Growers and spraying contractors with fields too wet, steep or small for a tractor need a folding spraying quadcopter that carries 55 litres. One operator brings it in a pickup, refills it at the field edge and swaps packs all day. We sell through farm dealers, who also repair it, so a damaged arm or spray head must come off with hand tools.

It must take the pack that dealers already charge: 68.4 V, 30 Ah, 13.5 kg, 240 × 150 × 302 mm. The pack has a lug on each side (298 mm over both) and two sprung bolts, and it lowers onto a blade connector.

We plan 3,000 a year at a works cost of about 5,500 USD without the pack. We have machining, sheet-metal, tube, welding, composite and painting shops. Regular suppliers cover castings, forgings, plastics, rubber, extrusions, springs, electronics and motors.

| Need | Target or limit |
|---|---|
| Liquid carried | 55 litres, 55 kg |
| Spray flow, both sides together | at least 20 L/min |
| Droplet size | changed in flight, without changing parts |
| Empty mass with pack | at most 62 kg, for two people to lift |
| Loaded hover on one pack | 0.12 h at 14.4 kW |
| Full thrust | at least 1.6 times take-off weight |
| Folded, pack in | within 1.3 × 1.0 × 1.0 m |
| Folding | by hand, no tools; an unlocked arm must be reported before take-off |
| Heavy landing, full tank | 2 g on level ground, no lasting bend |
| Environment | farm chemicals, 0 to 40 °C, hosed down daily |
| Plastic carrying the main-current parts | UL 94 V-0 |

## Design

## What the rotors must lift

I plan for 55 kg empty and 55 kg of liquid. That is 110 kg, or 270 N per rotor in hover.

Power falls as diameter grows. With a 1,440 mm rotor the ideal power is 270^1.5 / √(2 × 1.2 × 1.63) = 2.24 kW each. At a figure of merit of 0.72 that becomes 3.1 kW, or 17 N m at 1,750 rpm. Four take 12.5 kW at the shafts and leave 1.9 kW of the 14.4 kW for losses and spraying. A 1,200 mm rotor folds smaller, but it needs 15.0 kW at the shafts alone.

The rotors stand 1,609 mm apart fore and aft, so the discs clear each other by 169 mm.

Full thrust is 490 N per rotor, which takes 31 N m at 2,360 rpm. A direct-drive outrunner rated at 20 N m, with 40 N m peak, covers both cases without a gearbox.

## Tank ahead, pack behind

The pack could sit on the tank, but 302 mm on top of a tank whose roof stands 785 mm above the floor breaks the 1.0 m limit. So the tank drops in at the front and the pack slides down two rails behind it.

The liquid's centre lies 55 mm ahead of the middle and the pack's 221 mm behind. 55 × 55 is about 13.5 × 221, so the two balance about the middle. As the tank empties, the centre moves about 54 mm aft and the rear rotors take more of the load.

The tank is rotomoulded HDPE, 3.5 mm thick. At 3,000 a year a blow mould costs more than this shape repays. The tank stands on three load cells, which also weigh what is left.

## Arms that fold past each other

Arms that fold down fail at once: the rotor is 763 mm from its hinge, and the rear hinge is 490 mm above the floor. They must fold back along the body, where front and rear arms would meet.

I slope the frame 11° toward the tail, which puts the front hinges about 127 mm above the rear ones. With the hinge axes tilted 6° as well, the folded front arm rises aft and the rear arm falls forward. Their tubes pass with about 140 mm between them. Opened, the rotors return to within about 21 mm of one height.

Each arm is a 50 × 46 mm carbon tube. At full thrust its bending stress at the root collar is 490 × 649 / 3,480 = 91 MPa. An aluminium tube of that size would weigh 0.2 kg more.

## A frame that cost decides

A moulded carbon frame would be lighter, but the works cost rules it out. A welded aluminium frame loses strength beside each weld and pulls the hinge seats out of line. I use 30 × 60 × 2 mm aluminium box sections, sawn and drilled, bonded and screwed onto four cast corner blocks whose seats are machined.

The crossbeam sees 490 N × 660 mm = 323 N m at its screw holes. That is about 80 MPa without help from the spigot inside.

Corner blocks, hinge forks, arm roots, levers and motor bases are A356, gravity die-cast and treated to T6. High-pressure castings would be quicker, but their trapped gas blisters in that treatment. They suit the lightly loaded leg sockets and controller lids, in A380. One hinge fork fits all four corners, so 12,000 a year share one die.

## A lock that cannot be half shut unseen

A threaded collar on the arm is cheap, but it can be left half tight. I use a long lever whose hook draws the arm through its last 3° over a roller and ends past centre. A sprung catch holds it, and a torsion spring throws an uncaught lever open. A Hall switch in the tube faces a magnet in the lever, so it reports only when arm and lever are both home. Two stop screws in the fork take out the play.

## Power unit and blades

The stator sits on a turned carrier with two 6003 bearings. The lower one takes the thrust and a wave spring preloads the upper.

A 0.4 kg blade centred 0.28 m from the shaft pulls 0.4 × 247² × 0.28, about 7 kN. A stepped stainless bush carries this into a forged hub and a laser-cut strap, and the M8 bolt only clamps.

Hand-laid carbon blades would be stiffer, but 24,000 a year do not fit the cost. The blades are glass-filled nylon. A neck 13 mm thick would void and cool slowly in one shot, so a core is moulded first and the airfoil over it.

## Spray heads

Pressure nozzles fix the droplet size by their orifice. A spinning disc sets it by speed, so one hangs under each rear motor.

At 12 L/min, 3,700 rpm takes 0.2 kg/s × 387 × 0.044² = 0.15 N m, which is the motor's rating. At 10,000 rpm the same torque handles only 4.4 L/min. Fine droplets therefore mean less flow.

Two 12 L/min pumps hang on a plate under the tank and come away with it.

## Landing gear

Two bent 25 × 2 mm aluminium skids stand on rubber pads. At 2 g a rear pad carries about 640 N, at most 146 mm from the bend: 93 N m, or 121 MPa. The side load cells then see about 44 kg of their 50.

## Leads, hoses and water

Hover draws 210 A through a 300 A connector and two busbars to a fused board in the tail. Motor leads run inside the arm tubes. Three loose turns there pay out 85 mm, and folding takes 70. Each spray hose hangs in a bight with an elbow that rises as the arm folds.

The covers are PC-ABS on foam seals, the boards are coated and the shells drain. The shell that carries the power board is a V-0 grade.

## Building and mending it

The frame is bonded and screwed first. Forks, clips, load cells, rails, landing gear and electronics follow. Arms are built on the bench and hung on their pins, then spray heads, covers, tank, propellers and pack go on.

A spray pod comes off with three screws. An arm comes off at its hinge pin, once its leads, and at the rear its hose, are unplugged and drawn out, and the keeper pin is driven out. The motor plug is wider than the fork's 28 mm cable way, so its contacts must first come out of their housing. Hand tools do for both jobs.

## Check against the brief

- **Liquid:** the tank holds about 56 litres as drawn. Moulding shrinkage can take more than the spare litre, so the mould's allowance is to be worked out and first tanks filled to check.
- **Pack:** it has 1 mm to spare between the rails, 241 mm apart; whether the frame's tolerances leave that has to be worked out.
- **Flow:** the pumps are rated at 24 L/min together; to be tested through the hoses.
- **Droplets:** speed changes in flight; sizes to be tested. At 20 L/min the rated torque allows only 3,700 × 12 / 10 = 4,440 rpm; if that is too coarse, the motor must be stronger.
- **Empty mass:** met, 55 kg as modelled; the thicker corner blocks and longer skids can draw on the 7 kg left.
- **Hover:** 0.12 h at 14.4 kW uses 1.73 of 2.05 kWh; the draw is to be tested.
- **Thrust:** missed. The rotors give 1.8 times take-off weight by calculation, which is to be tested, but at 123 MPa the corner blocks bear only 1.8 × 123 / 155 = 1.4 times.
- **Folded size:** met, about 1.1 × 0.85 × 0.85 m of the 1.3 × 1.0 × 1.0 m allowed.
- **Folding:** no tools needed, but standing safely in either folding order is missed. Each lock has its switch; the take-off check is to be tested.
- **Landing:** to be tested. Coming down on two pads doubles the load, to 242 MPa or about the yield of 6061-T6, and may bend a skid, so its wall must be worked out along with its length.
- **Environment:** to be tested: the PC-ABS covers and EPDM cap gasket in farm chemicals, which may crack or swell them, the drives at 40 °C and the whole aircraft under the hose.
- **V-0:** the tail shell and battery socket are V-0 grades, and the motor and supply plugs and the cable cleats are ordered as such; their suppliers' certificates are to be checked. The battery rails miss it: they carry the pack in plain PA6-GF30 and must change to a V-0 grade.
- **Cost:** not costed; the parts list has to be priced against 5,500 USD. Box sections, shared castings, moulded blades and the rotomoulded tank serve it.

I accept some weak spots. The corner block is the most loaded casting, at an estimated 155 MPa in full thrust against a yield of 185, so it needs proof and fatigue tests. That is a factor of only 1.19 where a break brings the aircraft down, so its walls must thicken until the stress is at most 185 / 1.5 = 123 MPa, which adds weight. Where the peak lies, and so which walls must grow and by how much, has to be worked out. The blade relies on its two shots fusing. Its estimated flutter speed in moist nylon is 2,900 rpm, so first pieces need a whirl test, and so do samples of every later batch, since a poor bond can throw a blade. A pair from each batch, soaked until the nylon is moist, runs for ten minutes at 1.2 × 2,360 = 2,830 rpm in a closed test cell; a crack or a loose skin rejects the batch. That takes 31 × 1.2² = 45 N m, beyond the 40 N m peak of the aircraft's motor, so the cell has a stronger one. The rear arms must be folded first, or the aircraft can tip onto its tail with the tank empty; nothing enforces that order. Folded first, the front arms carry 5.7 kg each about 1.08 m aft. The centre then lies 54 + 2 × 5.7 × 1,080 / 55 = 278 mm behind the middle, while the rear pads end at 261. The skids and their rear pads must reach further aft, until it stands safely in either order. That leans the rear legs more than the crossbar clamps, which front and rear share, can follow; the length, the clamps and the landing loads have to be worked out. There is no stop button on the airframe, so the pilot's remote, which comes in the box but isn't in the model yet, has a red one under a flap. On the ground it makes the flight controller cut the drive to all four rotors, which stay off until the pilot arms them again. They have no brake, so how long they run down is to be tested.

The model below still has the thinner corner blocks, the shorter skids and the plain PA6-GF30 battery rails. All three must be settled before it is released; the batch test starts with series production.

design.py (build123d, millimetres) builds the pieces and their assembly, and ends with product, the parts list, where each made piece names the folder of its shop programs. Its other words: bodies: what moves as one, the first standing still; joins: how the copies of a body hold; joints: a tree, each at 0 in the pose drawn; stops: copies that meet at the end of a range; springs: their two ends; cables: drawn only; order: each copy with the way it comes from, and how far; show: about six seconds of the product at work; carries: the load of its use; yearly: how many are made in a year; spec: the ratings, loads, sizes and flows of such a product; drives: what moves each axis; tools: tool points with their payload; balances: it walks, flies, swims or balances. Part 1 of 5:

FILE: design.py
"""Folding spraying quadcopter of the 55 litre class. The nose points to -y, the aircraft's left side is +x."""
import functools
import math

from build123d import *


# Frame: two side beams and two crossbeams, plugged into four corner blocks. It slopes down toward the tail.
FRAME_Z, FRAME_PITCH = 553, 11
BEAM_W, BEAM_H, BEAM_WALL, BEAM_R = 30, 60, 2, 3
BEAM_X, CROSS_Y, SIDE_LENGTH = 180, 360, 530
INNER_X, OUTER_X, END_Y, TOP = BEAM_X - BEAM_W / 2, BEAM_X + BEAM_W / 2, CROSS_Y + BEAM_W / 2, BEAM_H / 2
SIDE_SPIGOT, CROSS_SPIGOT, SPIGOT_PLAY, SPIGOT_R = 45, 75, 0.3, 2  # bonded with epoxy, whose gap takes up the extrusion's tolerance
GROMMET_WINDOW, SPIGOT_TAPER, SPIGOT_WALL, SPIGOT_STEP, SPIGOT_ROOF = 40, 0.6, 3.5, -40, 8
BOSS_R, RIB_W, RIB_H = 6, 8, 15  # bosses and ribs round the corner block's tapped holes
PAN_FLANGE, PAN_FLOOR, PAN_R = 10, 6, 8  # the corner block's pan carries the arm's moment to both beams: its flanges, floor, and corners at the crossbeam
CROSS_SCREW_X, CROSS_SCREW_Y = 150, (-6.5, 6.5)
BEAM_SCREWS = [(BEAM_X, 236), (BEAM_X, 254), *[(CROSS_SCREW_X, CROSS_Y + y) for y in CROSS_SCREW_Y]]
CROSS_SCREWS = [(side * CROSS_SCREW_X, y) for side in (-1, 1) for y in CROSS_SCREW_Y]
FORK_TAP, BLOCK_TAP, THROUGH_TAP, PILOT_HOLE = 14, 10.5, 13, 2.2
WAY_D, WAY_Y, WAY_EDGE = 28, -7, 1.5  # cable way through fork and corner block
GROMMET_X, GROMMET_HOLE, GROMMET_BORE, GROMMET_D = 116, 30, 24, 36
TRAY_BOLTS, SOCKET_BOLTS = (-75, -22, 22, 75), (-62, 62)
CRUSH_D, BOND_GAP, ACCESS_D = {4: 6, 5: 8}, 0.2, 10  # sleeves bonded in round the bolts that cross a beam; holes for the driver
CRUSH_HOLE = {bolt: d + BOND_GAP for bolt, d in CRUSH_D.items()}
CLEAT_Y, CLEAT_H, CLEAT_LANE = (-150, 150), 15, 8.5
CLEAR = {3: 3.4, 4: 4.5, 5: 5.5, 6: 6.6, 8: 8.4}
PITCH = {3: 0.5, 4: 0.7, 5: 0.8, 6: 1, 8: 1.25}
LEAD_IN = 0.5
CAST_WALL, CAST_R, DRAFT, CORE_DRAFT, FORGE_DRAFT, STOCK = 4, 1.5, 1, 2, 3, 1.2  # castings and forgings: wall, inside radius, drafts, machining stock

# Arm hinge. The fork's X stands off the beam and its Z is the hinge's axis; root, lever and catch lie along the arm from the fork's mouth.
FORK_Y, HINGE_PITCH, ARM_HEADING, FOLD = 324, 6, 40, 125
MOUTH = (70, 32)
FORK_PLATE, FORK_GAP, FORK_CHEEK, FORK_POCKET, FORK_EDGE, FORK_BOSS = 8, 52, 7, 3.2, 4, (19, 1)
FORK_OUTLINE = [(-1.8, -47, 5), (16, -47, 20), (54, -31, 40), (88, 6, 16), (33, 72, 12), (-1.8, 72, 5)]
FORK_POCKETS = [[(10, -40), (17, -40), (37, -31), (27, -19), (10, -19)], [(10, -15), (27, -15), (35, -2), (26, 41), (15, 51), (10, 51)],
                [(47, -2), (59, -17), (78, 6), (61, 27)], [(41, 0), (57, 32), (46, 46), (31, 42)]]
FORK_SCREWS = [(y, z) for y in (-35, 35) for z in (-14, 14)]
FORK_DOWELS, DOWEL_D, DOWEL_IN, DOWEL_PRESS, DOWEL_SLIP = [(-35, 0), (35, 0)], 6, 9, 0.03, 0.05  # the dowels take the arm's twist
STOP_SCREWS = [(13, z) for z in (-18, 18)]  # turned out against the root's heel until the shut lock has no play
POCKET_R, POCKET_DRAFT = 2.5, 4
PIVOT, LEVER_PIN, ROLLER_PIN, KEEPER_PIN, CATCH_PIN, TUBE_PIN = (-52, -18), (-14, 44), (14, 44), (39, 37), (41, 51), (22, -10)
PIN_D, PIN_HEAD_D, PIN_HEAD_H, PIN_EDGE, PIN_SOCKET, PIN_TAP, RUNNING = 10, 16, 2.5, 1.2, (5, 4), 12, 0.05
PIN_LENGTH = FORK_GAP + 2 * (FORK_CHEEK + FORK_BOSS[1])
SHIM_D, SHIM_T, SLEEVE_D, SLEEVE_L = 22, 1, 14, 13.8
SLEEVE_SEAT, SLEEVE_DEPTH, SLEEVE_PRESS, SLEEVE_BAND, SLEEVE_BORE = 12.5, 8, 0.08, 2.8, 10.1
ROOT_H, ROOT_SIDE, ROOT_BACK, ROOT_EDGE, ROOT_FACED = 49.8, -29, -63, 4, -2.5
ROOT_OUTLINE = [(4.5, ROOT_SIDE, 3), (5.5, 0), (4.5, 30, 0.5), (ROOT_BACK + 1, 30), (ROOT_BACK - 0.5, 0), (ROOT_BACK, ROOT_SIDE, 11)]
ROOT_STAR, ROOT_STAR_AT, ROOT_RIB, ROOT_POCKET = (39, 42), -23, 2.5, 15  # a star of ribs in the root's side
COLLAR_D, COLLAR_L, LUG_END, BLEND_R = 59.6, 62, 45, 9
COLLAR_PROFILE = [(-1, 0), (-1, 20), (0, 34, 2), (7, 34, 3), (8, COLLAR_D / 2, 1), (48, COLLAR_D / 2, 12), (COLLAR_L, 27), (COLLAR_L, 0)]
LUG_OUTLINE = [(3, 15), (LUG_END + 1, 15), (LUG_END, 42, 4), (20, 53, 8), (4, 53, 8)]
LUG_H, LUG_GAP, LUG_FLOOR = 39, 24.6, 30
TUBE_D, TUBE_WALL, TUBE_SEAT, TUBE_START, ARM_LENGTH = 50, 2, 50.1, 5, 711
ROOT_WAY_D, ROOT_WAY_Y, ROOT_HOLLOW, ROOT_HOLLOW_Y = 30, 6, (36, 42, 14), 7.5
LEVER_H, LEVER_OPEN = 24, 45
HOOK = [(20.8, 28), (19.8, 39.5, 30), (20.3, 50, 3.5), (5, 50, 3.5), (1, 28)]  # its cam draws the arm through the last 3 degrees and ends past centre
LEVER_OUTLINE = [(-28, 38, 2), (-23, 54, 9), (5, 60, 40), (40, 58, 40), (78, 42, 60), (125, 34, 25), (146, 46, 2), (149, 41, 2), (126, 28, 28), (76, 33, 40),
                 (52, 44, 12), (29, 44, 3.5), (24, 30.6, 1.5), (19.4, 30.6, 1.7), (18.6, 39.5, 30), (19.1, 48.8, 3), (6, 48.8, 3), (3.2, 34, 5), (-20, 34, 6)]
LEVER_SLOT, LEVER_SLOT_W, LEVER_EDGE = (25, 63), 5.6, 1
LEVER_POCKETS, LEVER_POCKET = [[(24, 47.5), (36, 47.5), (36, 53.5), (24, 55.5)]], 5
CATCH_T, CATCH_OPEN = 5, 15.6
CATCH_OUTLINE = [(32, 31, 1), (36, 31), (39.5, 33.6), (39.5, 34.6), (37, 34.6), (37, 41, 2), (46, 45, 3), (50, 54.5, 3), (66.5, 54.5), (66.5, 56), (71.5, 56), (71.5, 54.5),
                 (80, 54.5, 2), (80, 60, 2), (46, 60, 8), (36, 63, 8), (19, 63, 1.5), (19, 59.2), (26, 58.8), (33, 57, 3)]
SPRING_X, SPRING_SEAT, SPRING_FITTED, SPRING_FREE, SPRING_D, SPRING_WIRE, SPRING_HOLE = 69, 40, 16, 19, 4.6, 0.5, 5
ROLLER_D, ROLLER_AXLE, SMALL_PIN = 12, 6, 4
# A torsion spring throws a lever that isn't caught against a stop in the fork
LEVER_STOP_Y, COIL_WIRE, COIL_R, COIL_PITCH, COIL_SWEEP, COIL_PRELOAD = 64, 1.5, 8.75, 1.6, 1820, 100
COIL_LEG, COIL_TAIL, COIL_HOOK, COIL_BEND, COIL_Z, COIL_HOLE = 29.5, 14, 8, 2.25, LEVER_H / 2 + 2.5, 1.6
COIL_RISE, COIL_SEAT = COIL_PITCH * COIL_SWEEP / 360, (LEVER_PIN[0] + COIL_TAIL, LEVER_PIN[1] + COIL_R)
# The Hall switch lies in the arm tube, under the lever's magnet: it sees 20 mT with arm and lever home, and under 12 with either 1.5 degrees short
SENSOR_X, SENSOR_SIZE, MAGNET_Y, LEVER_MAGNET = 100, (20, 6, 14), 31.2, (8, 3)

# Power unit: X along the arm, Z along the shaft, from the tube's axis.
CLAMP_X, CLAMP_R, DECK_Z, DECK_T = (-126, -60), 30, 34, 6
DECK_OUTLINE = [(-127, -44, 5), (-62, -44, 5), (-54, -36, BLEND_R), (44, -36, 20), (44, 36, 20), (-54, 36, BLEND_R), (-62, 44, 5), (-127, 44, 5)]
GUSSET_X, GUSSET_Y, GUSSET_FOOT, EAR_OUTLINE = (-74, 22), 31.5, 4, [(-115, 24), (-83, 24), (-83, 43.5, 6), (-115, 43.5, 6)]
SPANDREL, SPANDREL_Y, SPANDREL_SLOPE, EAR_POCKET = (56, 14, 5), 19.5, 42, (7, 9, 2.8)  # the clamp's corners are cored out under the controller
DECK_WINDOW, DECK_WINDOW_X, DECK_HOLE = (20, 31, 6), -48, 30
SLIT, EAR_Z, TUBE_END = 2, -10, -64
CLAMP_SCREWS = [(-108, 37), (-90, 37)]
INDEX_X, INDEX_HOLE, INDEX_SEAT = -99, 5.1, 11  # a screw through the clamp's wall enters the tube: it sets the thrust axis and keeps the unit on
CARRIER_PCD, PILOT_D, REGISTER, LID_TAP, CLAMP_TAP = 58, 42, 2.2, 7, 13
BEARING_BORE, BEARING_D, BEARING_W = 17, 35, 10  # 6003
BEARING_Z = (32, 78)
STATOR_D, STATOR_BORE, STATOR_Z, STATOR_H, STATOR_SLOTS = 124, 46, 60, 28, 36
CARRIER_FOOT = [(35, DECK_Z), (35, 45), (25, 45), (25, STATOR_Z)]
SHAFT_D, SEAT_D, FLOATING_D = BEARING_BORE + 0.01, BEARING_D - 0.02, BEARING_D + 0.02  # k5; N7 for the lower bearing, G6 for the upper, which floats
SHAFT_RELIEF_D, SHAFT_SHORT, SPACER_BORE = 16.8, 0.3, 17.1  # the retainer clamps both inner rings and their spacer
WAVE_SPRING = (34.5, 28.5, 2)  # as fitted under the upper bearing, which it preloads
CARRIER_WAIST = 30
BELL_D, BELL_Z, BELL_TOP, BELL_ROOF, BELL_BOSS_D, BELL_EDGE = 142, 52, 101, 4, 48, 2.5
MAGNET_D, MAGNET_BORE, MAGNET_TOP, MAGNET_H, MAGNETS = 137, 125.4, 90, 32, 42
VENTS, VENT_R, VENT_Z, VENT_W = 6, 63, 94, 4  # the spinning bell throws the stator's cooling air out through these slots
SHAFT_FLANGE_D, SHAFT_FLANGE_Z, SHAFT_SHOULDER_D, SHAFT_PILOT_D, SHAFT_TOP, SHAFT_TAP = 44, 90, 21, 16, 117, 12
RETAINER_D, RETAINER_T, SHAFT_HOLLOW = 22, 3, (10, 64)
HUB_Z, HUB_T, HUB_POST, STRAP_T, STRAP_W = 112, 8, (40, 14), 4, 32
HUB_OUTLINE = [(-73, -19, 18), (0, -26, 60), (73, -19, 18), (73, 19, 18), (0, 26, 60), (-73, 19, 18)]
HUB_SCREWS = [(x, y) for x in (-9, 9) for y in (-14, 14)]
BLADE_PIVOT, BLADE_ROOT_D, BLADE_ROOT_T, BLADE_HOLE, WASHER_D, WASHER_T, BLADE_FOLD = 52, 54, 14, 16.2, 50, 1, (-119, 127)
BLADE_WRAP, BLADE_DRAFT = 150, 0.2
BUSH_D, BUSH_SPIGOT, BUSH_IN, BUSH_BORE = 16, 12, 3.5, 8.2  # spigots in hub and strap take the blade's pull, 7 kN at most; the bolt only clamps
BLADE_SPRING, BLADE_SPRING_ROOM = (31.5, 16.3, 0.8, 1.85), 1.2  # outside, bore, thickness, free height; its 640 N give 4 N m of friction
BUSH_L = 2 * WASHER_T + BLADE_ROOT_T + BLADE_SPRING_ROOM
BLADE_Z = HUB_Z + HUB_T + WASHER_T + BLADE_ROOT_T / 2
STRAP_Z = HUB_Z + HUB_T + BUSH_L
# Blade sections: distance from the pivot, leading edge y and z, trailing edge y and z, thickness, camber, taper toward the trailing edge.
BLADE_ROWS = [(12, 22, 0, -22, 0, 13, 0, 0), (32, 25, 0, -26, -1, 13, 0.5, 0.2), (60, 29, 5, -38, -9, 12.5, 3, 0.55), (100, 33, 9, -56, -19, 12, 4, 0.85),
              (150, 34, 10, -65, -24, 11, 5, 0.85), (220, 33, 9, -66, -22, 10, 5, 0.85), (300, 30, 7, -59, -16, 8.5, 4.5, 0.85), (390, 27, 6, -49, -9, 7, 3.5, 0.85),
              (480, 23, 5, -40, -5, 5, 3, 0.8), (560, 18, 4, -33, -3, 3.6, 2, 0.7), (610, 14, 4, -29, -2, 3, 1.5, 0.6), (640, 10, 2, -28, -3, 2.6, 1, 0.5),
              (656, 2, -5, -30, -9, 2.6, 1, 0.5), (668, -12, -17, -34, -19, 2.6, 0.5, 0.4)]  # stiff enough in twist not to flutter under 2900 rpm
# The core at each section: where along the chord it starts and ends, and its thickness. The melt keys through its holes
CORE_ROWS = [(0.08, 0.92, 5), (0.06, 0.92, 5), (0.05, 0.88, 4.8), (0.03, 0.82, 4.4), (0.03, 0.78, 3.6), (0.03, 0.74, 3), (0.04, 0.66, 2.4), (0.08, 0.56, 2), (0.2, 0.4, 1.6)]
CORE_ROOT_D, CORE_ROOT_T, CORE_KEY_D, CORE_KEYS = 46, 5.4, 5, [(row, 0.34) for row in range(2, 8)]
CORE_FOOT_D, CORE_FOOT_PCD, CORE_FEET, CORE_PAD_D = 3, 34, 4, 4  # the second mould clamps the core by feet that the friction washers cover
LID_X, LID_TOP, LID_EAVE, LID_FIN_FLOOR, LID_SIDE = (-128, -74), 66, 46, 56, 44
LID_FINS, LID_FIN_PITCH, LID_FIN_GAP, LID_SADDLE = 9, 6.5, (4.2, 3.2), (26, 2)
LID_ROOM, LID_ROOM_H, LID_PORT, LID_SIDE_ROOM = (48, 66, 5.5), 19, (52, 14), (30, 82, 11)
LID_SCREWS = [(x, y) for x in (-120, -78) for y in (-39, 39)]
LID_SEAT, ARM_LAMP_Z = 44, 45
ESC_SIZE = (42, 62, LID_ROOM_H)
GUARD_D, GUARD_TOP, GUARD_FLOOR, WALL = 148, 50, -38, 2.5
GUARD_SCREWS = [(34, -13), (34, 13), (-35, -22), (-35, 22)]
GUARD_HOLE = 16

# Nozzle, under each rear motor.
FLANGE_D, FLANGE_T, FLANGE_HUB_D, FLANGE_H, FLANGE_PCD = 46, 3, 27, 20, 36
STALK_D, STALK_WALL, STALK_END, STALK_STOP = 22, 1.5, 17, 17  # bonded so deep into flange and cone, against a lip of this bore
POD_D, POD_TOP, POD_SEAM, POD_BOTTOM, POD_BORE, POD_FLOOR, POD_SPIGOT, CONE_BORE = 56, -128, -160, -216, 50.4, 4, 10, 43
POD_SHOULDER, POD_TAPER, POD_FOOT, POD_PLAY = -143, 1.7, 3.5, 0.3
FEED_R, FEED_D, FEED_BORE, SPOUT_L, POD_HOLE = 18, 8, 6, 10, 10
SPINNER_D, SPINNER_H, SPINNER_PCD, SPINNER_SHAFT = 46, 36, 30, 6
INLET_X, INLET_H, SPINNER_PLUG = 2.4, 8, (-11, 5)
DISC_D, DISC_Z, DISC_T, DISC_VANES = 88, -228, 2.5, 24
HOSE_EXIT, ELBOW_AT, ELBOW_D, ELBOW_LEG = (14, -72, 0), (180, 415), 18, 24  # each hose hangs in a bight with an elbow, which rises as the arm folds

# Landing gear. The skid's corners are given as y and z over the floor, and share one bend radius.
SKID_D, SKID_WALL, SKID_LEAN, SKID_R, LEG_INSET = 25, 2, 8.5, 85, 6
LEG_Y, LEG_SCREWS = (-338, 302), [(x, y) for x in (-8, 8) for y in (-27, 27)]
LEG_DROP = (130, 120)
SKID_CORNERS = [(-494, 17), (-272, 17), (-155, 143), (48, 143), (150, 17), (382, 17)]
SOCKET_D, SOCKET_L, SOCKET_FLANGE, SOCKET_FLOOR, LEG_BOLT, SOCKET_RIB = 33, 50, (30, 68), 6, 34, (31, 28)
TEE_Z, TEE_L, TEE_REACH, TEE_WALL, TEE_GAP, TEE_BOLT = (326, 294), 64, 50, 3, 0.3, 36
BAR_D, BAR_WALL, BAR_SHORT, BAR_HOLE = 22, 1.5, 17, 5
TEE_HOLES = (5, 6)  # wide enough for one skid to serve both sides
PAD_D, PAD_L, PAD_RIBS, PAD_Y = 34, 50, 4, (-338, 236)
PAD_BORE, SOCKET_SEAT, SOCKET_BORE, BAR_PLAY = SKID_D + 0.1, 6.5, SKID_D + 0.2, 0.4

# Arm clips, battery rails and load cells on the side beams.
CLIP_ALONG, CLIP_W, CLIP_WALL, CLIP_JAW, CLIP_MOUTH, CLIP_SCREWS = 150, 30, 4.5, 7, 41, (-12, 15)
CLIP_LIP = 4
RAIL_Y, RAIL_Z, RAIL_W, RAIL_DEPTH, RAIL_WALL, RAIL_SCREWS = 195, (470, 575), 46, 44.5, 3, (-14, 14)
KEEPER_Z, KEEPER_DEPTH, LATCH_SIZE, LATCH_TRAVEL, LATCH_OUT, BATTERY_LUG = 566, 13, (30, 20, 10), 8, 9, 29  # the pack's two bolts catch under a rib in each rail
BATTERY_Y, BATTERY_Z, BATTERY_W = (146, 296), (310, 612), 240
PLUG_Z, PLUG_DEPTH = 548, 32
GUIDE_X, GUIDE_D, GUIDE_H, GUIDE_TIP = 36, 10, 31, 8  # the guide pins are home before the blades enter
CELL_SIZE, CELL_PAD, CELL_SCREWS, CELL_Y = (104, 24.5, 12), (24.5, 26, 13), (-45, -33), -20
TANK_SEAT = TOP + CELL_SIZE[2] + 2
CELL_PAD_Y, FRONT_CELL_Y = (CELL_SIZE[0] - CELL_PAD[1]) / 2, -CROSS_Y - sum(CELL_SCREWS) / 2
# A peg on the tank drops into each load cell's free end, where a detent pin passes through its groove
PEG_D, PEG_L, PEG_TIP, PEG_NECK, PEG_GROOVE, PEG_THREAD, PEG_SLOT, PEG_SOCKET = 12, 12.5, 3, 7.5, (-2.5, -8.5), 10, 1.6, 13
DETENT_D, DETENT_GRIP, DETENT_AT = 5, 25, (-6.5, sum(PEG_GROOVE) / 2)

# Tank: each facet is a point, the heading of its normal from +x, the normal's rise, and the radius of its crown. The right side mirrors the left.
TANK_WALL, TANK_R, BELLY_R, SHOULDER_R = 3.5, 44, 56, 11  # it holds 55 litres under the neck
TANK_LOWER = [((160, 0, 600), 0, -0.6), ((0, -266, 500), -90, -0.6), ((0, 129, 500), 90, -0.6), ((112, -226, 500), -50, -0.6), ((155, 78, 500), 34, -0.6),
              ((0, 0, 252), 0, -90), ((0, -135, 252), 90, -70), ((0, 30, 314), 90, -38), ((148, -120, 285), 14, -35), ((0, -258, 308), -90, -42),
              ((108, -203, 302), -45, -42), ((0, 0, 716), 0, 90)]
TANK_UPPER = [((203, 0, 600), 0, 2), ((0, -298, 660), -90, 3), ((0, 143, 580), 90, 1), ((92, -298, 660), -43, 3), ((198, 66, 600), 33, 2),
              ((0, -76, 785), 0, 90, 1200), ((196, -40, 742), -9, 50), ((0, -295, 738), -90, 56), ((0, 140, 735), 90, 44),
              ((140, -245, 716), -43, 46), ((160, 105, 722), 36, 42), ((0, 0, 500), 0, -90)]
# The groove down the front, the channel that passes the front load cell, and the grip pocket in the back: half the floor's width, its y, its lower and upper end, and the walls' lean.
TANK_DENTS = [(22, -282, 690, 790, 35), (45, 126, 700, 850, 30)]
TANK_CHANNEL = (20, -250, 240, 760, 50)
TANK_SCOOP = [((186, -20, 734), 2, 50), ((186, -62, 745), 50, 40)]  # the hollow in each shoulder: its floor and its front slope
NECK_AT, NECK_TILT, NECK_D, NECK_BORE, NECK_EDGE = (-100, -76, 809), 13, 160, 119, 4.5
NECK_PITCH, THREAD_TURNS, THREAD_TOP, THREAD_H, THREAD_W, THREAD_PLAY = 6, 1.5, -6.5, 2.6, (3.6, 1.4), 0.5  # a moulded trapezoidal thread
CAP_D, CAP_H, CAP_CROWN, CAP_GRIPS, CAP_WALL, CAP_LUG = 188, 22, 9, 6, 3, 26  # the cap's thread is six lugs of so many degrees, cored through its top
GASKET_D, GASKET_BORE, GASKET_T, FOAM_SQUEEZE = 156, 139, 3, 0.3  # closed-cell foam on a narrow land: about 200 N shut it
SUMP_Z, SUMP_Y, OUTLET_X, GAUGE_X, PORT_D, STEM_D = 252, -163, -30, 30, 25, 20
SLOPE_AT, SLOPE = (0, -135, 252), 20
PLATE_T, PLATE_SCREWS = 5, [(x, y) for x in (-60, 60) for y in (45, 95)]
PLATE_OUTLINE = [(-72, 33, 8), (72, 33, 8), (108, 105, 8), (108, 180, 8), (50, 250, 8), (-50, 250, 8), (-108, 180, 8), (-108, 105, 8)]
PLATE_WINDOWS = [(0, (66, 182, 8)), (-73, (32, 52, 6)), (73, (32, 52, 6))]
PUMP_X, PUMP_Y, PUMP_D, PUMP_L, PUMP_DROP, PUMP_FEET = 8, 138, 52, 104, 28, [(x, y) for x in (42, 88) for y in (-32, 32)]
METER_Y, METER_FEET, HUB_Y = 222, (-42, 42), 70
PORT_X, PUMP_PORT, METER_PORT, OUTLET_PORT, FOOT_T = 20, 40, 24, 32, 3
BOSSES, BOSS_L, BOSS_FLANGE = {5: 12, 8: 14}, 16, (22, 2)

# Covers. Their rims lie in the plane of the frame's top, given as x and y along the frame.
NOSE_SIDE, NOSE_BACK, TAIL_RIM = 193, -226, [(193, 222), (193, 398), (75, 468)]
COVER_R, NOSE_R, CREASE_R, BOSS_FILLET, CHIN_Z = 9, 20, 4, 0.8, 502
# The nose's facets, given like the tank's. Brow and cheeks run on from the shell into the cover.
NOSE_BROW, NOSE_CHEEK, NOSE_TOP = ((0, -522, 640), -90, -4, 700), ((161, -462, 670), -40, -2), ((0, -400, 712), -90, 89.9, 800)
NOSE_CHINS = [((0, -503, 548), -90, -42), ((180, -410, 528), 0, -48), ((0, 0, CHIN_Z), 0, -90)]
# Each cheek is scooped out under a crease, which falls from the brow toward the hinge: the lamp's seat, the flank ahead of it, and the roof.
NOSE_SCOOP = [((166, -434, 587), -62, -6), ((151, -442, 590), -27, -3), ((167, -450, 651), -62, -48)]
NOSE_DRAINS, TAIL_DRAINS = [(-134, -415), (134, -415)], [(-20, 447), (20, 447)]  # wash water runs out at the shells' lowest points
HORN_AT, HORN_TOP, HORN_D = (169, -301), 752, 34
RECESS = [(40, 594), (45, 554), (98, 541), (124, 495)]
LAMP_WINDOW, LAMP_SCREWS = (14, 70), (-41, 41)
GIMBAL_Y, GIMBAL_SCREWS, CAMERA_Z, CAMERA_D, CAMERA_W = -440, (-24, 24), 493, 46, 34
CRADLE, CRADLE_Z, CRADLE_LINK = (76, 40, 5), (28, 52), 11  # the gimbal's two decks, and the crossed links between them
GIMBAL_WAY, PLUG_WAY_D, DRAIN_D = (0, -404), 16, 4  # a signal plug passes each grommet
SEAL_T, BAY_SEAL_T, BAY_SEAL = 2, 6.5, [(66, 22), (66, 34), (50, 34), (50, 62)]  # foam on the shells' rims and round the socket's terminals
SEAL_GAP = (1 - FOAM_SQUEEZE) * SEAL_T
TAIL_LIP, LIP_W, NOSE_BAY, BATTERY_BAY, PLUG_BAY = 3, 14, (94, -303, 660), (BATTERY_W / 2 + 5, 300), (76, 379)
NOSE_DIMPLE, DIMPLE_Z = [(112, -524), (122, -486), (152, -488)], 686
LINK_SIZE, LINK_AT = (40, 12, 1.5), (76, -516, 590)
STATUS_Y, STATUS_WINDOW = -455, (56, 18)
POSTS, POST_H = [(-56, -453), (56, -453), (-136, -392), (136, -392)], 80
TAIL_SCREWS = [(s * (BEAM_X - 8), -LEG_Y[0] + y) for s in (-1, 1) for y in (-27, 27)]

# Electronics
SHEET_T, SHEET_R, TRAY_T, TRAY_R = 3, 3, 4, 4
TRAY_Z, TRAY_FRONT, TRAY_FLANGES = RECESS[0][1] + WALL, -467, ((80, 66), (180, 48))
TRAY_OUTLINE = [(-144, -384, 4), (-144, -436, 8), (-114, -458.5, 8), (114, -458.5, 8), (144, -436, 8), (144, -384, 4)]
RADAR_SIZE, RADAR_SCREWS, RADAR_Z = (56, 48, 16), [(x, y) for x in (-34, 34) for y in (-17, 17)], 530
CONTROLLER_AT, CONTROLLER_FEET, BUFFER, BUFFER_STUD = (0, -417), [(x, y) for x in (-44, 44) for y in (-22, 22)], 15, 10
RECEIVER_AT, RECEIVER_SIZE, RECEIVER_FEET = (-96, -424), (42, 40, 16), (-26, 26)
RECEIVER_JACKS, RECEIVER_JACK = [(-12, -12), (12, -12), (12, 12)], 6
BOARD_T, BOARD_R, BOARD_POST, PLUG_H = 1.6, 3, 8, 20
SIGNAL_PLUG, CELL_PLUG, TRUNK_PLUG, SUPPLY_PLUG, MOTOR_PLUG = (11, 7), (9, 5.8), (12.5, 6.4), (19.5, 10), (30, 15)  # each voltage has a series of its own
VOLTS, HOVER_AMPS, NOZZLE_WATTS, TANK_WATTS = 68.4, 53, 200, 300
SIGNAL_BOARD, SIGNAL_AT, SIGNAL_HOLES = (70, 60), (95, -416), [(x, y) for x in (-30.5, 30.5) for y in (-25.5, 25.5)]
SIGNAL_PLUGS = dict(zip(["left motor", "left cell", "right cell", "right motor", "right lock", "trunk", "left lock", "left lamp", "right lamp", "front radar",
                         "camera", "terrain radar", "front cell", "status", "controller"],
                        [(x, y) for y in (14, 4) for x in (-27, -13.5, 0, 13.5, 27)] + [(-13.5, 24), (0, 24), (13.5, 24), (-27, -6), (27, -6)]))
POWER_BOARD, POWER_T, POWER_Y, POWER_Z, POWER_HOLES = (140, 68), 2.4, 414, -10, [(x, y) for x in (-38, 38) for y in (-29, 29)]
POWER_STUDS, POWER_SOCKET = [(-14, -20), (14, -20)], (56, 16)
TERMINAL_D, TERMINAL_L, TERMINAL_FLANGE = 10, 4, (15, 10)  # soldered in, so that no bolt clamps the laminate
POLE_X, POLE_PITCH, POLE_HOLE, SUPPLY_WAYS, SUPPLY_PITCH, SUPPLY_HOLE, SOLDER_PIN = POWER_SOCKET[0] - 7, 14, 6, 5, 3.5, 1.7, 3.7
POWER_SIGNALS = {"right motor": (-36, 15), "right lock": (-23, 15), "left lock": (23, 15), "left motor": (36, 15), "radar": (-26, 26), "trunk": (26, 26), "battery": (33, -9)}
POWER_SUPPLIES = {"right nozzle": (-32, 5.5), "left nozzle": (32, 5.5), "tank": (-32, -5.5)}
BUSBAR_W, BUSBAR_T, BUSBAR_TOP, BUSBAR_SCREW, TERMINAL_BLOCK_W = 18, 3, 52, 42, 53
BUSBAR_Y = END_Y + 5  # the busbars stand clear of the crossbeam
ANTENNA_D, ANTENNA_H = 16, 96

# The rotors' and arms' order: front right, front left, rear left, rear right.
CORNERS = [(-1, -1), (1, -1), (1, 1), (-1, 1)]
ROTOR_ANGLES = (86, 94, 100, 102)
STOW_TURN, STOW_AIM, STOW_FOLD = 15, (4, 0), 92  # stowed: the hub's turn, the front and rear blades' lean toward the body, and each blade's fold

FRAME = Location((0, 0, FRAME_Z), (-FRAME_PITCH, 0, 0))
NECK = Location(NECK_AT, (0, -NECK_TILT, 0))
UNDER_TANK = Location(SLOPE_AT, (SLOPE, 0, 0))
CELLS = [FRAME * Pos(-BEAM_X, CELL_Y, TOP), FRAME * Pos(BEAM_X, CELL_Y, TOP), FRAME * Pos(0, FRONT_CELL_Y, TOP)]
PEGS = [cell * Pos(0, CELL_PAD_Y, TANK_SEAT - TOP) for cell in CELLS]
TANK_BOSSES = {5: [UNDER_TANK * Pos(*spot, -BOSS_FLANGE[1]) for spot in PLATE_SCREWS], 8: PEGS}
UP, DOWN = (Align.CENTER, Align.CENTER, Align.MIN), (Align.CENTER, Align.CENTER, Align.MAX)


def sin(degrees):
    return math.sin(math.radians(degrees))


def cos(degrees):
    return math.cos(math.radians(degrees))


def tan(degrees):
    return math.tan(math.radians(degrees))


def at(place, *point):
    return (place * Pos(*point)).position


def way(place, *direction):
    return at(place, *direction) - place.position


def corner(before, point, after, radius):
    """Start, middle and end of the arc that rounds a corner."""
    a, b = (before - point).normalized(), (after - point).normalized()
    half = a.get_angle(b) / 2
    return point + a * (radius / tan(half)), point + (a + b).normalized() * (radius / sin(half) - radius), point + b * (radius / tan(half))


def rounded_line(points, closed=True):
    """Lines through (x, y) or (x, y, corner radius)."""
    spots, edges = [Vector(p[0], p[1]) for p in points], []
    runs = [corner(spots[k - 1], spots[k], spots[(k + 1) % len(spots)], p[2]) if len(p) > 2 else (spots[k],) for k, p in enumerate(points)]
    for k, run in enumerate(runs):
        if (k or closed) and (run[0] - runs[k - 1][-1]).length > 1e-6:
            edges.append(Edge.make_line(runs[k - 1][-1], run[0]))
        if len(run) > 1:
            edges.append(Edge.make_three_point_arc(*run))
    return Wire(edges)


def outline(points, plane=Plane.XY, radius=None):
    """A sketch on that plane, facing along its normal."""
    points = [(*p, radius) for p in points] if radius else list(points)
    turning = sum(p[0] * q[1] - p[1] * q[0] for p, q in zip(points, points[1:] + points[:1]))
    return plane * Face(rounded_line(points if turning > 0 else points[::-1]))


def section(points):
    """Half a round piece as (radius, z) or (radius, z, chamfer), for revolving about Z."""
    spots, cut = [Vector(p[0], p[1]) for p in points], []
    for k, p in enumerate(points):
        near = (spots[k - 1], spots[(k + 1) % len(spots)])
        cut += [spots[k] + (q - spots[k]).normalized() * p[2] for q in near] if len(p) > 2 else [spots[k]]
    return outline([(p.X, p.Y) for p in cut], Plane.XZ)


def both_sides(points):
    return [*points, *[(-p[0], *p[1:]) for p in reversed(points)]]


def facet(point, heading, rise, crown=0):
    plane = Plane(point, z_dir=(cos(heading) * cos(rise), sin(heading) * cos(rise), sin(rise)))
    return (plane, crown) if crown else plane


def on_crown(crowned, point, inset=0.0):
    """The place on a crowned facet that lies nearest to a point, with Z outward."""
    plane, crown = crowned
    centre = plane.offset(-crown).origin
    out = (Vector(point) - centre).normalized()
    return Plane(centre + out * (crown - inset), x_dir=Vector(1, 0, 0) - out * out.X, z_dir=out).location


def faceted(facets, radius, inset=0.0):
    """The body inside these facets and their mirror images, with all edges rounded; inset gives the room inside a wall.
    A facet is a plane, or a plane and the radius of the crown that touches it."""
    facets = [(f, 0) if isinstance(f, Plane) else f for f in facets]
    facets += [(Plane((-f.origin.X, f.origin.Y, f.origin.Z), z_dir=(-f.z_dir.X, f.z_dir.Y, f.z_dir.Z)), crown) for f, crown in facets if abs(f.z_dir.X) > 1e-6]
    with BuildPart() as body:
        Box(3000, 3000, 3000)
        for plane, crown in sorted(facets, key=lambda f: f[1]):
            if crown:
                with Locations(plane.offset(-crown)):
                    Sphere(crown - radius, rotation=(0, 90, 0), mode=Mode.INTERSECT)
            else:
                split(bisect_by=plane.offset(-radius), keep=Keep.BOTTOM)
        offset(amount=radius - inset, kind=Kind.ARC)
    return body.part


def scoops(walls, radius, inset):
    """The room outside all these facets, rounded where they meet, and its mirror image."""
    with BuildPart() as scoop:
        with Locations(walls[0][0]):
            Box(2 * walls[0][0][0] - 4 * radius, 500, 300)
        for wall in walls:
            split(bisect_by=facet(*wall).offset(radius))
        offset(amount=radius + inset, kind=Kind.ARC)
    return scoop.part, scoop.part.mirror(Plane.YZ)


def tapered(face, depth, angle=DRAFT):
    """A prism that narrows along a face's normal."""
    plane = Plane(face.center(), z_dir=face.normal_at())
    with BuildPart() as prism:
        extrude(plane.to_local_coords(face), depth, taper=angle)
        if prism.part.center().Z < 0:
            mirror(about=Plane.XY, mode=Mode.REPLACE)
    return plane * prism.part


def drafted(face, up, down, angle=DRAFT):
    """A prism that narrows both ways from its parting face."""
    with BuildPart() as body:
        add([tapered(face, up, angle), tapered(-face, down, angle)])
    return body.part


def cored(face, depth, angle=CORE_DRAFT, radius=CAST_R, floor=None):
    """The room that a core leaves along a face's normal: drafted, and rounded at its floor, which a plane may slope."""
    with BuildPart() as room:
        add(tapered(face, depth, angle))
        if floor:
            split(bisect_by=floor, keep=Keep.BOTTOM)
        normal = floor.z_dir if floor else face.normal_at()
        fillet(max(room.faces(), key=lambda f: f.normal_at().dot(normal)).edges(), radius)
    return room.part


def panel(plane, size, spot=(0, 0)):
    """A rounded rectangle of width, height and corner radius on that plane."""
    return outline([(spot[0] + x * size[0] / 2, spot[1] + y * size[1] / 2) for x, y in CORNERS], plane, size[2])


def core_pin(d, depth, angle=CORE_DRAFT):
    """A cored hole below z = 0."""
    with BuildPart() as pin:
        Cone(d / 2 - depth * tan(angle), d / 2, depth, align=DOWN)
    return pin.part


def strip(points, thickness, radius):
    """The edge view of bent sheet: points follow one face, and the metal lies to their left."""
    spots = [Vector(*p) for p in points]
    ways = [(b - a).normalized() for a, b in zip(spots, spots[1:])]
    near, far = [], []
    for k, spot in enumerate(spots):
        a, b = ways[max(k - 1, 0)], ways[min(k, len(ways) - 1)]
        other = spot + Vector(-(a + b).Y, (a + b).X) * (thickness / (1 + a.dot(b)))
        bent, left = 0 < k < len(ways), a.cross(b).Z > 0
        near.append((spot.X, spot.Y, radius + thickness * left)[:2 + bent])
        far.append((other.X, other.Y, radius + thickness * (not left))[:2 + bent])
    return outline(near + far[::-1], Plane.YZ)


# Where the arms, motors and legs lie
END_FOR_END = {1: Location(), -1: Rot(180, 0, 0)}
ALONG_ARM = Pos(*MOUTH) * Rot(0, 0, ARM_HEADING)
SEATS = [FRAME * END_FOR_END[end] * Pos(side * OUTER_X, FORK_Y) * Rot(FRAME_PITCH + HINGE_PITCH, 0, 0) * Rot(0, 90 - 90 * side, 0) for side, end in CORNERS]
ARMS = [seat * ALONG_ARM for seat in SEATS]
MOTORS = [Plane(at(arm, ARM_LENGTH, 0, 0), x_dir=way(arm, 1, 0, 0), z_dir=way(arm, 1, 0, 0).cross(Vector(0, 0, 1)).cross(way(arm, 1, 0, 0))).location for arm in ARMS]
ROTORS = [motor * Rot(0, 0, angle) for motor, angle in zip(MOTORS, ROTOR_ANGLES)]
INDEX = Pos(INDEX_X, LEAD_IN - CLAMP_R) * Plane.XZ.location
STOWED = at(ALONG_ARM * Pos(*PIVOT) * Rot(0, 0, -FOLD) * Pos(-PIVOT[0], -PIVOT[1]), CLIP_ALONG, 0, 0)
CLIP_RISE = STOWED.Y * tan(FRAME_PITCH + HINGE_PITCH)
CLIPS = [seat * Pos(0, STOWED.Y, -side * CLIP_RISE) * Rot(-90 * side, 0, 0) for seat, (side, _) in zip(SEATS, CORNERS)]
SKIDS = [FRAME * Pos(side * (BEAM_X - LEG_INSET), 0, -TOP) * Rot(0, -side * SKID_LEAN, 0) * Plane.YZ.location for side in (-1, 1)]
RAILS = [Pos(side * INNER_X, RAIL_Y, 0) * Rot(0, 0, -90 * side) * Plane.XZ.location for side in (-1, 1)]
RAIL_MIDDLE = FRAME_Z - RAIL_Y * tan(FRAME_PITCH)


def on_skid(y, z):
    """A point over the floor, in the skid's own plane."""
    p = at(FRAME.inverse(), 0, y, z)
    return p.Y, (p.Z + TOP) / cos(SKID_LEAN)


SKID_LINE = [(LEG_Y[0], -SOCKET_FLOOR), (LEG_Y[0], -LEG_DROP[0], SKID_R), *[(*on_skid(*p), SKID_R) for p in SKID_CORNERS],
             (LEG_Y[1], -LEG_DROP[1], SKID_R), (LEG_Y[1], -SOCKET_FLOOR)]


def tee_on_skid(end):
    """The crossbar's place on the front (0) or rear (1) leg, and the way up the leg."""
    high, low = (Vector(*SKID_LINE[k][:2]) for k in ((1, 2), (-2, -3))[end])
    z_high, z_low = at(SKIDS[1], *high).Z, at(SKIDS[1], *low).Z
    return low + (high - low) * ((TEE_Z[end] - z_low) / (z_high - z_low)), (high - low).normalized()


def tee_place(side, end):
    """X toward the crossbar, Y up the leg."""
    spot, up = tee_on_skid(end > 0)
    up = way(SKIDS[side > 0], *up)
    normal = Vector(-side, 0, 0).cross(up).normalized()
    return Plane(at(SKIDS[side > 0], *spot), x_dir=up.cross(normal), z_dir=normal).location


TEES = [tee_place(*c) for c in CORNERS]
TEE_ANGLE = sum(90 - way(TEES[k], 0, 1, 0).get_angle(Vector(-1, 0, 0)) for k in (1, 2)) / 2
BAR_HALF = [TEES[k].position.X for k in (1, 2)]


# Frame

def side_beam_holes():
    """Bolt holes across a side beam, as y and z along the frame: arm clips, then the battery rail."""
    spots = [at(CLIPS[k], 0, y, 0) for k in (1, 2) for y in CLIP_SCREWS] + [at(RAILS[1], 0, RAIL_MIDDLE + z, 0) for z in RAIL_SCREWS]
    return [(p.Y, p.Z) for p in (at(FRAME.inverse(), *spot) for spot in spots)]


def box_section(plane):
    with BuildSketch(plane) as box:
        RectangleRounded(BEAM_W, BEAM_H, BEAM_R)
        RectangleRounded(BEAM_W - 2 * BEAM_WALL, BEAM_H - 2 * BEAM_WALL, BEAM_R - BEAM_WALL, mode=Mode.SUBTRACT)
    return box.sketch


def make_side_beam():
    with BuildPart() as beam:
        extrude(box_section(Plane.XZ), SIDE_LENGTH / 2, both=True)
        with Locations(*[(0, end * y) for _, y in BEAM_SCREWS[:2] for end in (-1, 1)]):
            Hole(CLEAR[5] / 2)
        with Locations(*[(0, CELL_Y + y) for y in CELL_SCREWS]):
            Hole(CLEAR[5] / 2)
            Cylinder(ACCESS_D / 2, TOP, align=DOWN, mode=Mode.SUBTRACT)
        with Locations(Plane.YZ), Locations(*side_beam_holes()):
            Hole(CRUSH_HOLE[4] / 2)
        with Locations(*[(0, y, -TOP) for y in CLEAT_Y]):
            Cylinder(PILOT_HOLE / 2, 2 * BEAM_WALL, align=UP, mode=Mode.SUBTRACT)  # for the cable cleats' screws
    return beam.part


def crossbeam(upright, above, below, level):
    with BuildPart() as beam:
        extrude(box_section(Plane.YZ), INNER_X, both=True)
        with Locations(*CROSS_SCREWS):
            Hole(CLEAR[5] / 2)
        with Locations(*upright):
            Cylinder(above / 2, TOP, align=UP, mode=Mode.SUBTRACT)
            Cylinder(below / 2, TOP, align=DOWN, mode=Mode.SUBTRACT)
        with Locations(Plane.XZ):
            with Locations((-GROMMET_X, 0), (GROMMET_X, 0)):
                Hole(GROMMET_HOLE / 2)
            for x in level:
                with Locations((x, 0)):
                    Hole(CRUSH_HOLE[4] / 2)
    return beam.part


FRONT_HOLES = [(0, y - sum(CELL_SCREWS) / 2) for y in CELL_SCREWS], CLEAR[5], ACCESS_D, TRAY_BOLTS
REAR_HOLES = [(x, 0) for x in SOCKET_BOLTS], CRUSH_HOLE[5], CRUSH_HOLE[5], ()


def make_front_crossbeam():
    return crossbeam(*FRONT_HOLES)


def make_rear_crossbeam():
    return crossbeam(*REAR_HOLES)


BLOCK_SHOULDER, BLOCK_CROSS, BLOCK_END = SIDE_LENGTH / 2 - FORK_Y, CROSS_Y - FORK_Y, END_Y - FORK_Y
SPIGOT = (BEAM_W - 2 * (BEAM_WALL + SPIGOT_PLAY), BEAM_H - 2 * (BEAM_WALL + SPIGOT_PLAY), SPIGOT_R)
BLOCK_SEAT = Plane.YZ.offset(BEAM_W / 2).location * Rot(0, 0, FRAME_PITCH + HINGE_PITCH)
BEAM_TAPS = [(BEAM_SCREWS[:2], BLOCK_TAP), (BEAM_SCREWS[2:], THROUGH_TAP)]
BLOCK_LEGS = {1: -LEG_Y[0] - FORK_Y, -1: LEG_Y[1] - FORK_Y}


def block_pocket(start, end, top, wall, ribs, bosses=(), radius=None):
    """A pocket's mouth on the corner block's inner face, between the ribs and bosses that are tapped."""
    high = top - wall
    with BuildSketch(Plane.YZ.offset(-BEAM_W / 2)) as mouth:
        with Locations(((start + end) / 2, 0)):
            Rectangle(end - start, 2 * high)
        if radius:
            fillet(mouth.vertices().group_by(Axis.X)[-1], radius)
        for y, face, width in ribs:
            with Locations((y, face * high)):
                Rectangle(width, 2 * (RIB_H - wall), mode=Mode.SUBTRACT)
        for a, b in bosses:
            SlotCenterPoint((a + b) / 2, b, 2 * BOSS_R, mode=Mode.SUBTRACT)
        for amount in (-3, 5, -2):
            offset(amount=amount)
    return mouth.sketch.face()


@functools.cache
def block_cores():
    """The pan's pocket, the side spigot's channel, and the two steps of the cross spigot's hollow."""
    half, mouth = BEAM_W / 2, Plane.YZ.offset(-BEAM_W / 2 - CROSS_SPIGOT)
    row = [Vector(p.Y, p.Z) for p in (at(BLOCK_SEAT, *spot) for spot in FORK_SCREWS[:2])]
    leg_ribs = [(leg + y, face, RIB_W) for face, leg in BLOCK_LEGS.items() for _, y in LEG_SCREWS[:2]]
    beam_ribs = [(y - FORK_Y, face, RIB_W + 1) for _, y in BEAM_SCREWS[:2] for face in BLOCK_LEGS]
    return [cored(block_pocket(BLOCK_SHOULDER + CAST_WALL, BLOCK_CROSS - half, TOP, PAN_FLANGE, leg_ribs, [row], PAN_R), BEAM_W - PAN_FLOOR),
            cored(block_pocket(BLOCK_SHOULDER - SIDE_SPIGOT + CAST_WALL, BLOCK_SHOULDER - 1, SPIGOT[1] / 2, CAST_WALL, beam_ribs), half + SPIGOT[0] / 2 - CAST_WALL),
            *[cored(panel(mouth, (SPIGOT[0] - 2 * SPIGOT_WALL, SPIGOT[1] - 2 * roof, 4), (BLOCK_CROSS, 0)), depth, DRAFT + 0.1)
              for roof, depth in ((SPIGOT_WALL, half + CROSS_SPIGOT + SPIGOT_STEP), (SPIGOT_ROOF, CROSS_SPIGOT + RIB_W))]]


@functools.cache
def corner_block_casting():
    """A ribbed pan, open toward the frame's inside, with a channel for the side beam and a hollow spigot for the crossbeam."""
    half, tip = BEAM_W / 2, BLOCK_SHOULDER - SIDE_SPIGOT
    with BuildPart() as block:
        add(drafted(panel(Plane.YZ, (BLOCK_END - BLOCK_SHOULDER, BEAM_H + 2 * STOCK, CAST_R), ((BLOCK_SHOULDER + BLOCK_END) / 2, 0)), half + STOCK, half))
        add(drafted(panel(Plane.YZ, (SIDE_SPIGOT + 4, SPIGOT[1], 3), (tip + SIDE_SPIGOT / 2 + 2, 0)), SPIGOT[0] / 2, SPIGOT[0] / 2))
        add(tapered(-panel(Plane.YZ.offset(-half), SPIGOT, (BLOCK_CROSS, 0)), CROSS_SPIGOT, SPIGOT_TAPER))
        add(block_cores(), mode=Mode.SUBTRACT)
        with Locations(BLOCK_SEAT * Pos(WAY_Y, 0, STOCK)):
            add(core_pin(WAY_D + 0.5, PAN_FLOOR + 3, POCKET_DRAFT), mode=Mode.SUBTRACT)
    return block.part


@functools.cache
def make_left_corner_block():
    """Origin on the side beam's axis, behind the fork. Turned end for end, it serves the front corner too."""
    with BuildPart() as block:
        add(corner_block_casting())
        for faced in (Plane(BLOCK_SEAT), Plane.XY.offset(TOP), Plane.YX.offset(TOP)):
            split(bisect_by=faced, keep=Keep.BOTTOM)
        with Locations(Plane.XZ.offset(-BLOCK_CROSS)), Locations((GROMMET_X - BEAM_X, 0)):
            Cylinder(GROMMET_WINDOW / 2, BEAM_W, mode=Mode.SUBTRACT)
        with Locations(BLOCK_SEAT):
            with Locations(*FORK_SCREWS):
                add(tapped(6, FORK_TAP), mode=Mode.SUBTRACT)
            with Locations(*FORK_DOWELS):
                add(reamed(DOWEL_D - DOWEL_PRESS, DOWEL_IN + 1), mode=Mode.SUBTRACT)
        for face, leg in BLOCK_LEGS.items():
            for screws, depth in BEAM_TAPS:
                with Locations(*[Pos(x - BEAM_X, y - FORK_Y, face * SPIGOT[1] / 2) * Rot(90 - 90 * face, 0, 0) for x, y in screws]):
                    add(tapped(5, depth), mode=Mode.SUBTRACT)
            with Locations(*[Pos(x, leg + y, face * TOP) * Rot(90 - 90 * face, 0, 0) for x, y in LEG_SCREWS]):
                add(tapped(4, BLOCK_TAP), mode=Mode.SUBTRACT)
    return block.part


def make_right_corner_block():
    with BuildPart() as block:
        mirror(make_left_corner_block(), Plane.YZ)
    return block.part


@functools.cache
def tapped(d, depth):
    """A blind tapped hole below z = 0: the thread, and the drilled core three pitches further."""
    core, floor = (d - PITCH[d]) / 2, -depth - 3 * PITCH[d]
    with BuildPart() as hole:
        revolve(section([(0, 0), (d / 2, 0), (d / 2, -depth), (core, -depth), (core, floor), (0, floor - core * tan(20))]), Axis.Z)
    return hole.part


@functools.cache
def reamed(d, depth):
    """A blind reamed hole below z = 0, with the drilled core a little further."""
    core = round(d - 0.2, 1) / 2
    with BuildPart() as hole:
        revolve(section([(0, 0), (d / 2, 0), (d / 2, -depth), (core, -depth), (core, -depth - 1), (0, -depth - 1 - core * tan(20))]), Axis.Z)
    return hole.part


# Arm hinge and lock

FORK_PINS = [tuple(at(ALONG_ARM, *spot))[:2] for spot in (PIVOT, LEVER_PIN)]


def fork_gap():
    """The room between the cheeks as cast, with the cable way."""
    with BuildPart() as gap:
        sides = [(x, FORK_GAP / 2 - STOCK + (x - FORK_OUTLINE[3][0]) * tan(DRAFT)) for x in (FORK_PLATE, 200)]
        extrude(outline([(*sides[0], CAST_R), sides[1], (sides[1][0], -sides[1][1]), (sides[0][0], -sides[0][1], CAST_R)], Plane.XZ), 200, both=True)
        with Locations(Plane.YZ.offset(FORK_PLATE)), Locations((WAY_Y, 0)):
            add(core_pin(WAY_D + 1, FORK_PLATE + 2, 3))
            Cone(WAY_D / 2, WAY_D / 2 + WAY_EDGE + 0.5, WAY_EDGE + 0.5, align=DOWN)
    return gap.part

@functools.cache
def hinge_fork_casting():
    high, (boss_d, boss_h) = FORK_GAP / 2 + FORK_CHEEK, FORK_BOSS
    with BuildPart() as fork:
        extrude(outline(FORK_OUTLINE), high, taper=DRAFT)
        fillet(fork.edges().group_by(Axis.Z)[-1], FORK_EDGE)
        for pocket in FORK_POCKETS:
            add(cored(-outline(pocket, Plane.XY.offset(high), POCKET_R), FORK_POCKET, 2 * POCKET_DRAFT), mode=Mode.SUBTRACT)
        with Locations(*[(*spot, high + boss_h) for spot in FORK_PINS]):
            Cone(boss_d / 2 + 0.5, boss_d / 2, FORK_EDGE + boss_h, align=DOWN)
        mirror(about=Plane.XY)
        add(fork_gap(), mode=Mode.SUBTRACT)
    return fork.part


def make_hinge_fork():
    with BuildPart() as fork:
        add(hinge_fork_casting())
        with Locations((FORK_PLATE, 0)):
            Box(200, 200, FORK_GAP, align=(Align.MIN, Align.CENTER, Align.CENTER), mode=Mode.SUBTRACT)
        with Locations(*FORK_PINS):
            Hole(PIN_D / 2)
        with Locations(Plane.YZ):
            for spots, d in ((FORK_SCREWS, CLEAR[6]), (FORK_DOWELS, DOWEL_D + DOWEL_SLIP), (STOP_SCREWS, 6), ([(LEVER_STOP_Y, 0)], DOWEL_D - DOWEL_PRESS)):
                with Locations(*spots):
                    Cylinder(d / 2, FORK_PLATE, align=UP, mode=Mode.SUBTRACT)
        split(bisect_by=Plane.YZ)
    return fork.part


def root_cores():
    """The tube's seat with the hole in its floor, and the hollow of the tongue, as cast."""
    with BuildPart() as seat:
        with Locations(Plane.YZ.offset(COLLAR_L)):
            add(core_pin(TUBE_SEAT - 2 * STOCK, COLLAR_L - TUBE_START - STOCK, DRAFT))
        with Locations(Plane.YZ.offset(TUBE_START + STOCK)), Locations((ROOT_WAY_Y, 0)):
            Cone(ROOT_WAY_D / 2, ROOT_WAY_D / 2 + WAY_EDGE, TUBE_START + STOCK, align=DOWN)
    return seat.part, cored(panel(Plane.YZ.offset(ROOT_BACK - 1), ROOT_HOLLOW, (ROOT_HOLLOW_Y, 0)), 1 - ROOT_BACK, DRAFT, 0.3)


@functools.cache
def arm_root_casting():
    high = ROOT_H / 2 + STOCK - ROOT_SIDE * tan(DRAFT)
    with BuildPart() as tongue:
        extrude(outline(ROOT_OUTLINE), ROOT_H, both=True)
        ridge = [(ROOT_SIDE, high + ROOT_SIDE * tan(DRAFT), ROOT_EDGE), (0, high), (LUG_FLOOR, high - LUG_FLOOR * tan(DRAFT), ROOT_EDGE)]
        extrude(outline(ridge + [(y, -z, *r) for y, z, *r in ridge[::-1]], Plane.YZ), 2 * COLLAR_L, both=True, mode=Mode.INTERSECT)
        split(bisect_by=Plane(ALONG_ARM.inverse() * Plane.YZ.offset(FORK_PLATE).location))  # the heel, which is the open stop
    with BuildPart() as lugs:
        extrude(outline(LUG_OUTLINE), LUG_H)
        split(bisect_by=facet((0, LUG_OUTLINE[0][1], LUG_H / 2), 90, 90 - DRAFT), keep=Keep.BOTTOM)
        mirror(about=Plane.XY)
    with BuildSketch(Plane.XZ.offset(-ROOT_SIDE)) as star, Locations((ROOT_STAR_AT, 0)):
        Rectangle(*ROOT_STAR)
        for angle in (0, 48, -48):
            Rectangle(2 * ROOT_H, ROOT_RIB, angle, mode=Mode.SUBTRACT)
    with BuildPart() as root:
        revolve(outline(COLLAR_PROFILE, Plane.XZ), Axis.X)
        add(lugs.part)
        extrude(outline(both_sides([(LUG_GAP / 2, LUG_FLOOR, 0.8), (LUG_GAP / 2 + LUG_FLOOR * tan(CORE_DRAFT), 2 * LUG_FLOOR)]), Plane.ZY), COLLAR_L, both=True, mode=Mode.SUBTRACT)
        add(tongue.part)
        for pocket in star.sketch.faces():
            add(cored(-pocket.fillet_2d(POCKET_R, pocket.vertices()), ROOT_POCKET, 2.5, 1), mode=Mode.SUBTRACT)
        add(root_cores(), mode=Mode.SUBTRACT)
    return root.part


def make_arm_root():
    with BuildPart() as root:
        add(arm_root_casting())
        with Locations(*[(ROOT_FACED, 0, side * (ROOT_H / 2 + STOCK)) for side in (-1, 1)]):
            Box(100, 100, 2 * STOCK, align=(Align.MAX, Align.CENTER, Align.CENTER), mode=Mode.SUBTRACT)
        with Locations(Plane.YZ.offset(COLLAR_L)):
            Cylinder(TUBE_SEAT / 2, COLLAR_L - TUBE_START, align=DOWN, mode=Mode.SUBTRACT)
            Cone(TUBE_SEAT / 2, TUBE_SEAT / 2 + LEAD_IN, LEAD_IN, align=DOWN, mode=Mode.SUBTRACT)
        for spot, d in ((PIVOT, PIN_D), (ROLLER_PIN, ROLLER_AXLE - DOWEL_PRESS), (KEEPER_PIN, SMALL_PIN - DOWEL_PRESS), (TUBE_PIN, ROLLER_AXLE - DOWEL_PRESS)):
            with Locations(spot):
                Hole(d / 2)
    return root.part


PIN_PROFILE = [(0, -PIN_LENGTH), (0, PIN_HEAD_H), (PIN_HEAD_D / 2, PIN_HEAD_H, PIN_EDGE), (PIN_HEAD_D / 2, 0), ((PIN_D - RUNNING) / 2, 0), ((PIN_D - RUNNING) / 2, -PIN_LENGTH, LEAD_IN)]


def make_hinge_pin():
    with BuildPart() as pin:
        revolve(section(PIN_PROFILE), Axis.Z)
        with BuildSketch(Plane.XY.offset(PIN_HEAD_H)):
            RegularPolygon(PIN_SOCKET[0] / 2, 6, major_radius=False)
        extrude(amount=-PIN_SOCKET[1], mode=Mode.SUBTRACT)
        with Locations(Pos(0, 0, -PIN_LENGTH) * Rot(180, 0, 0)):
            add(tapped(6, PIN_TAP), mode=Mode.SUBTRACT)
    return pin.part
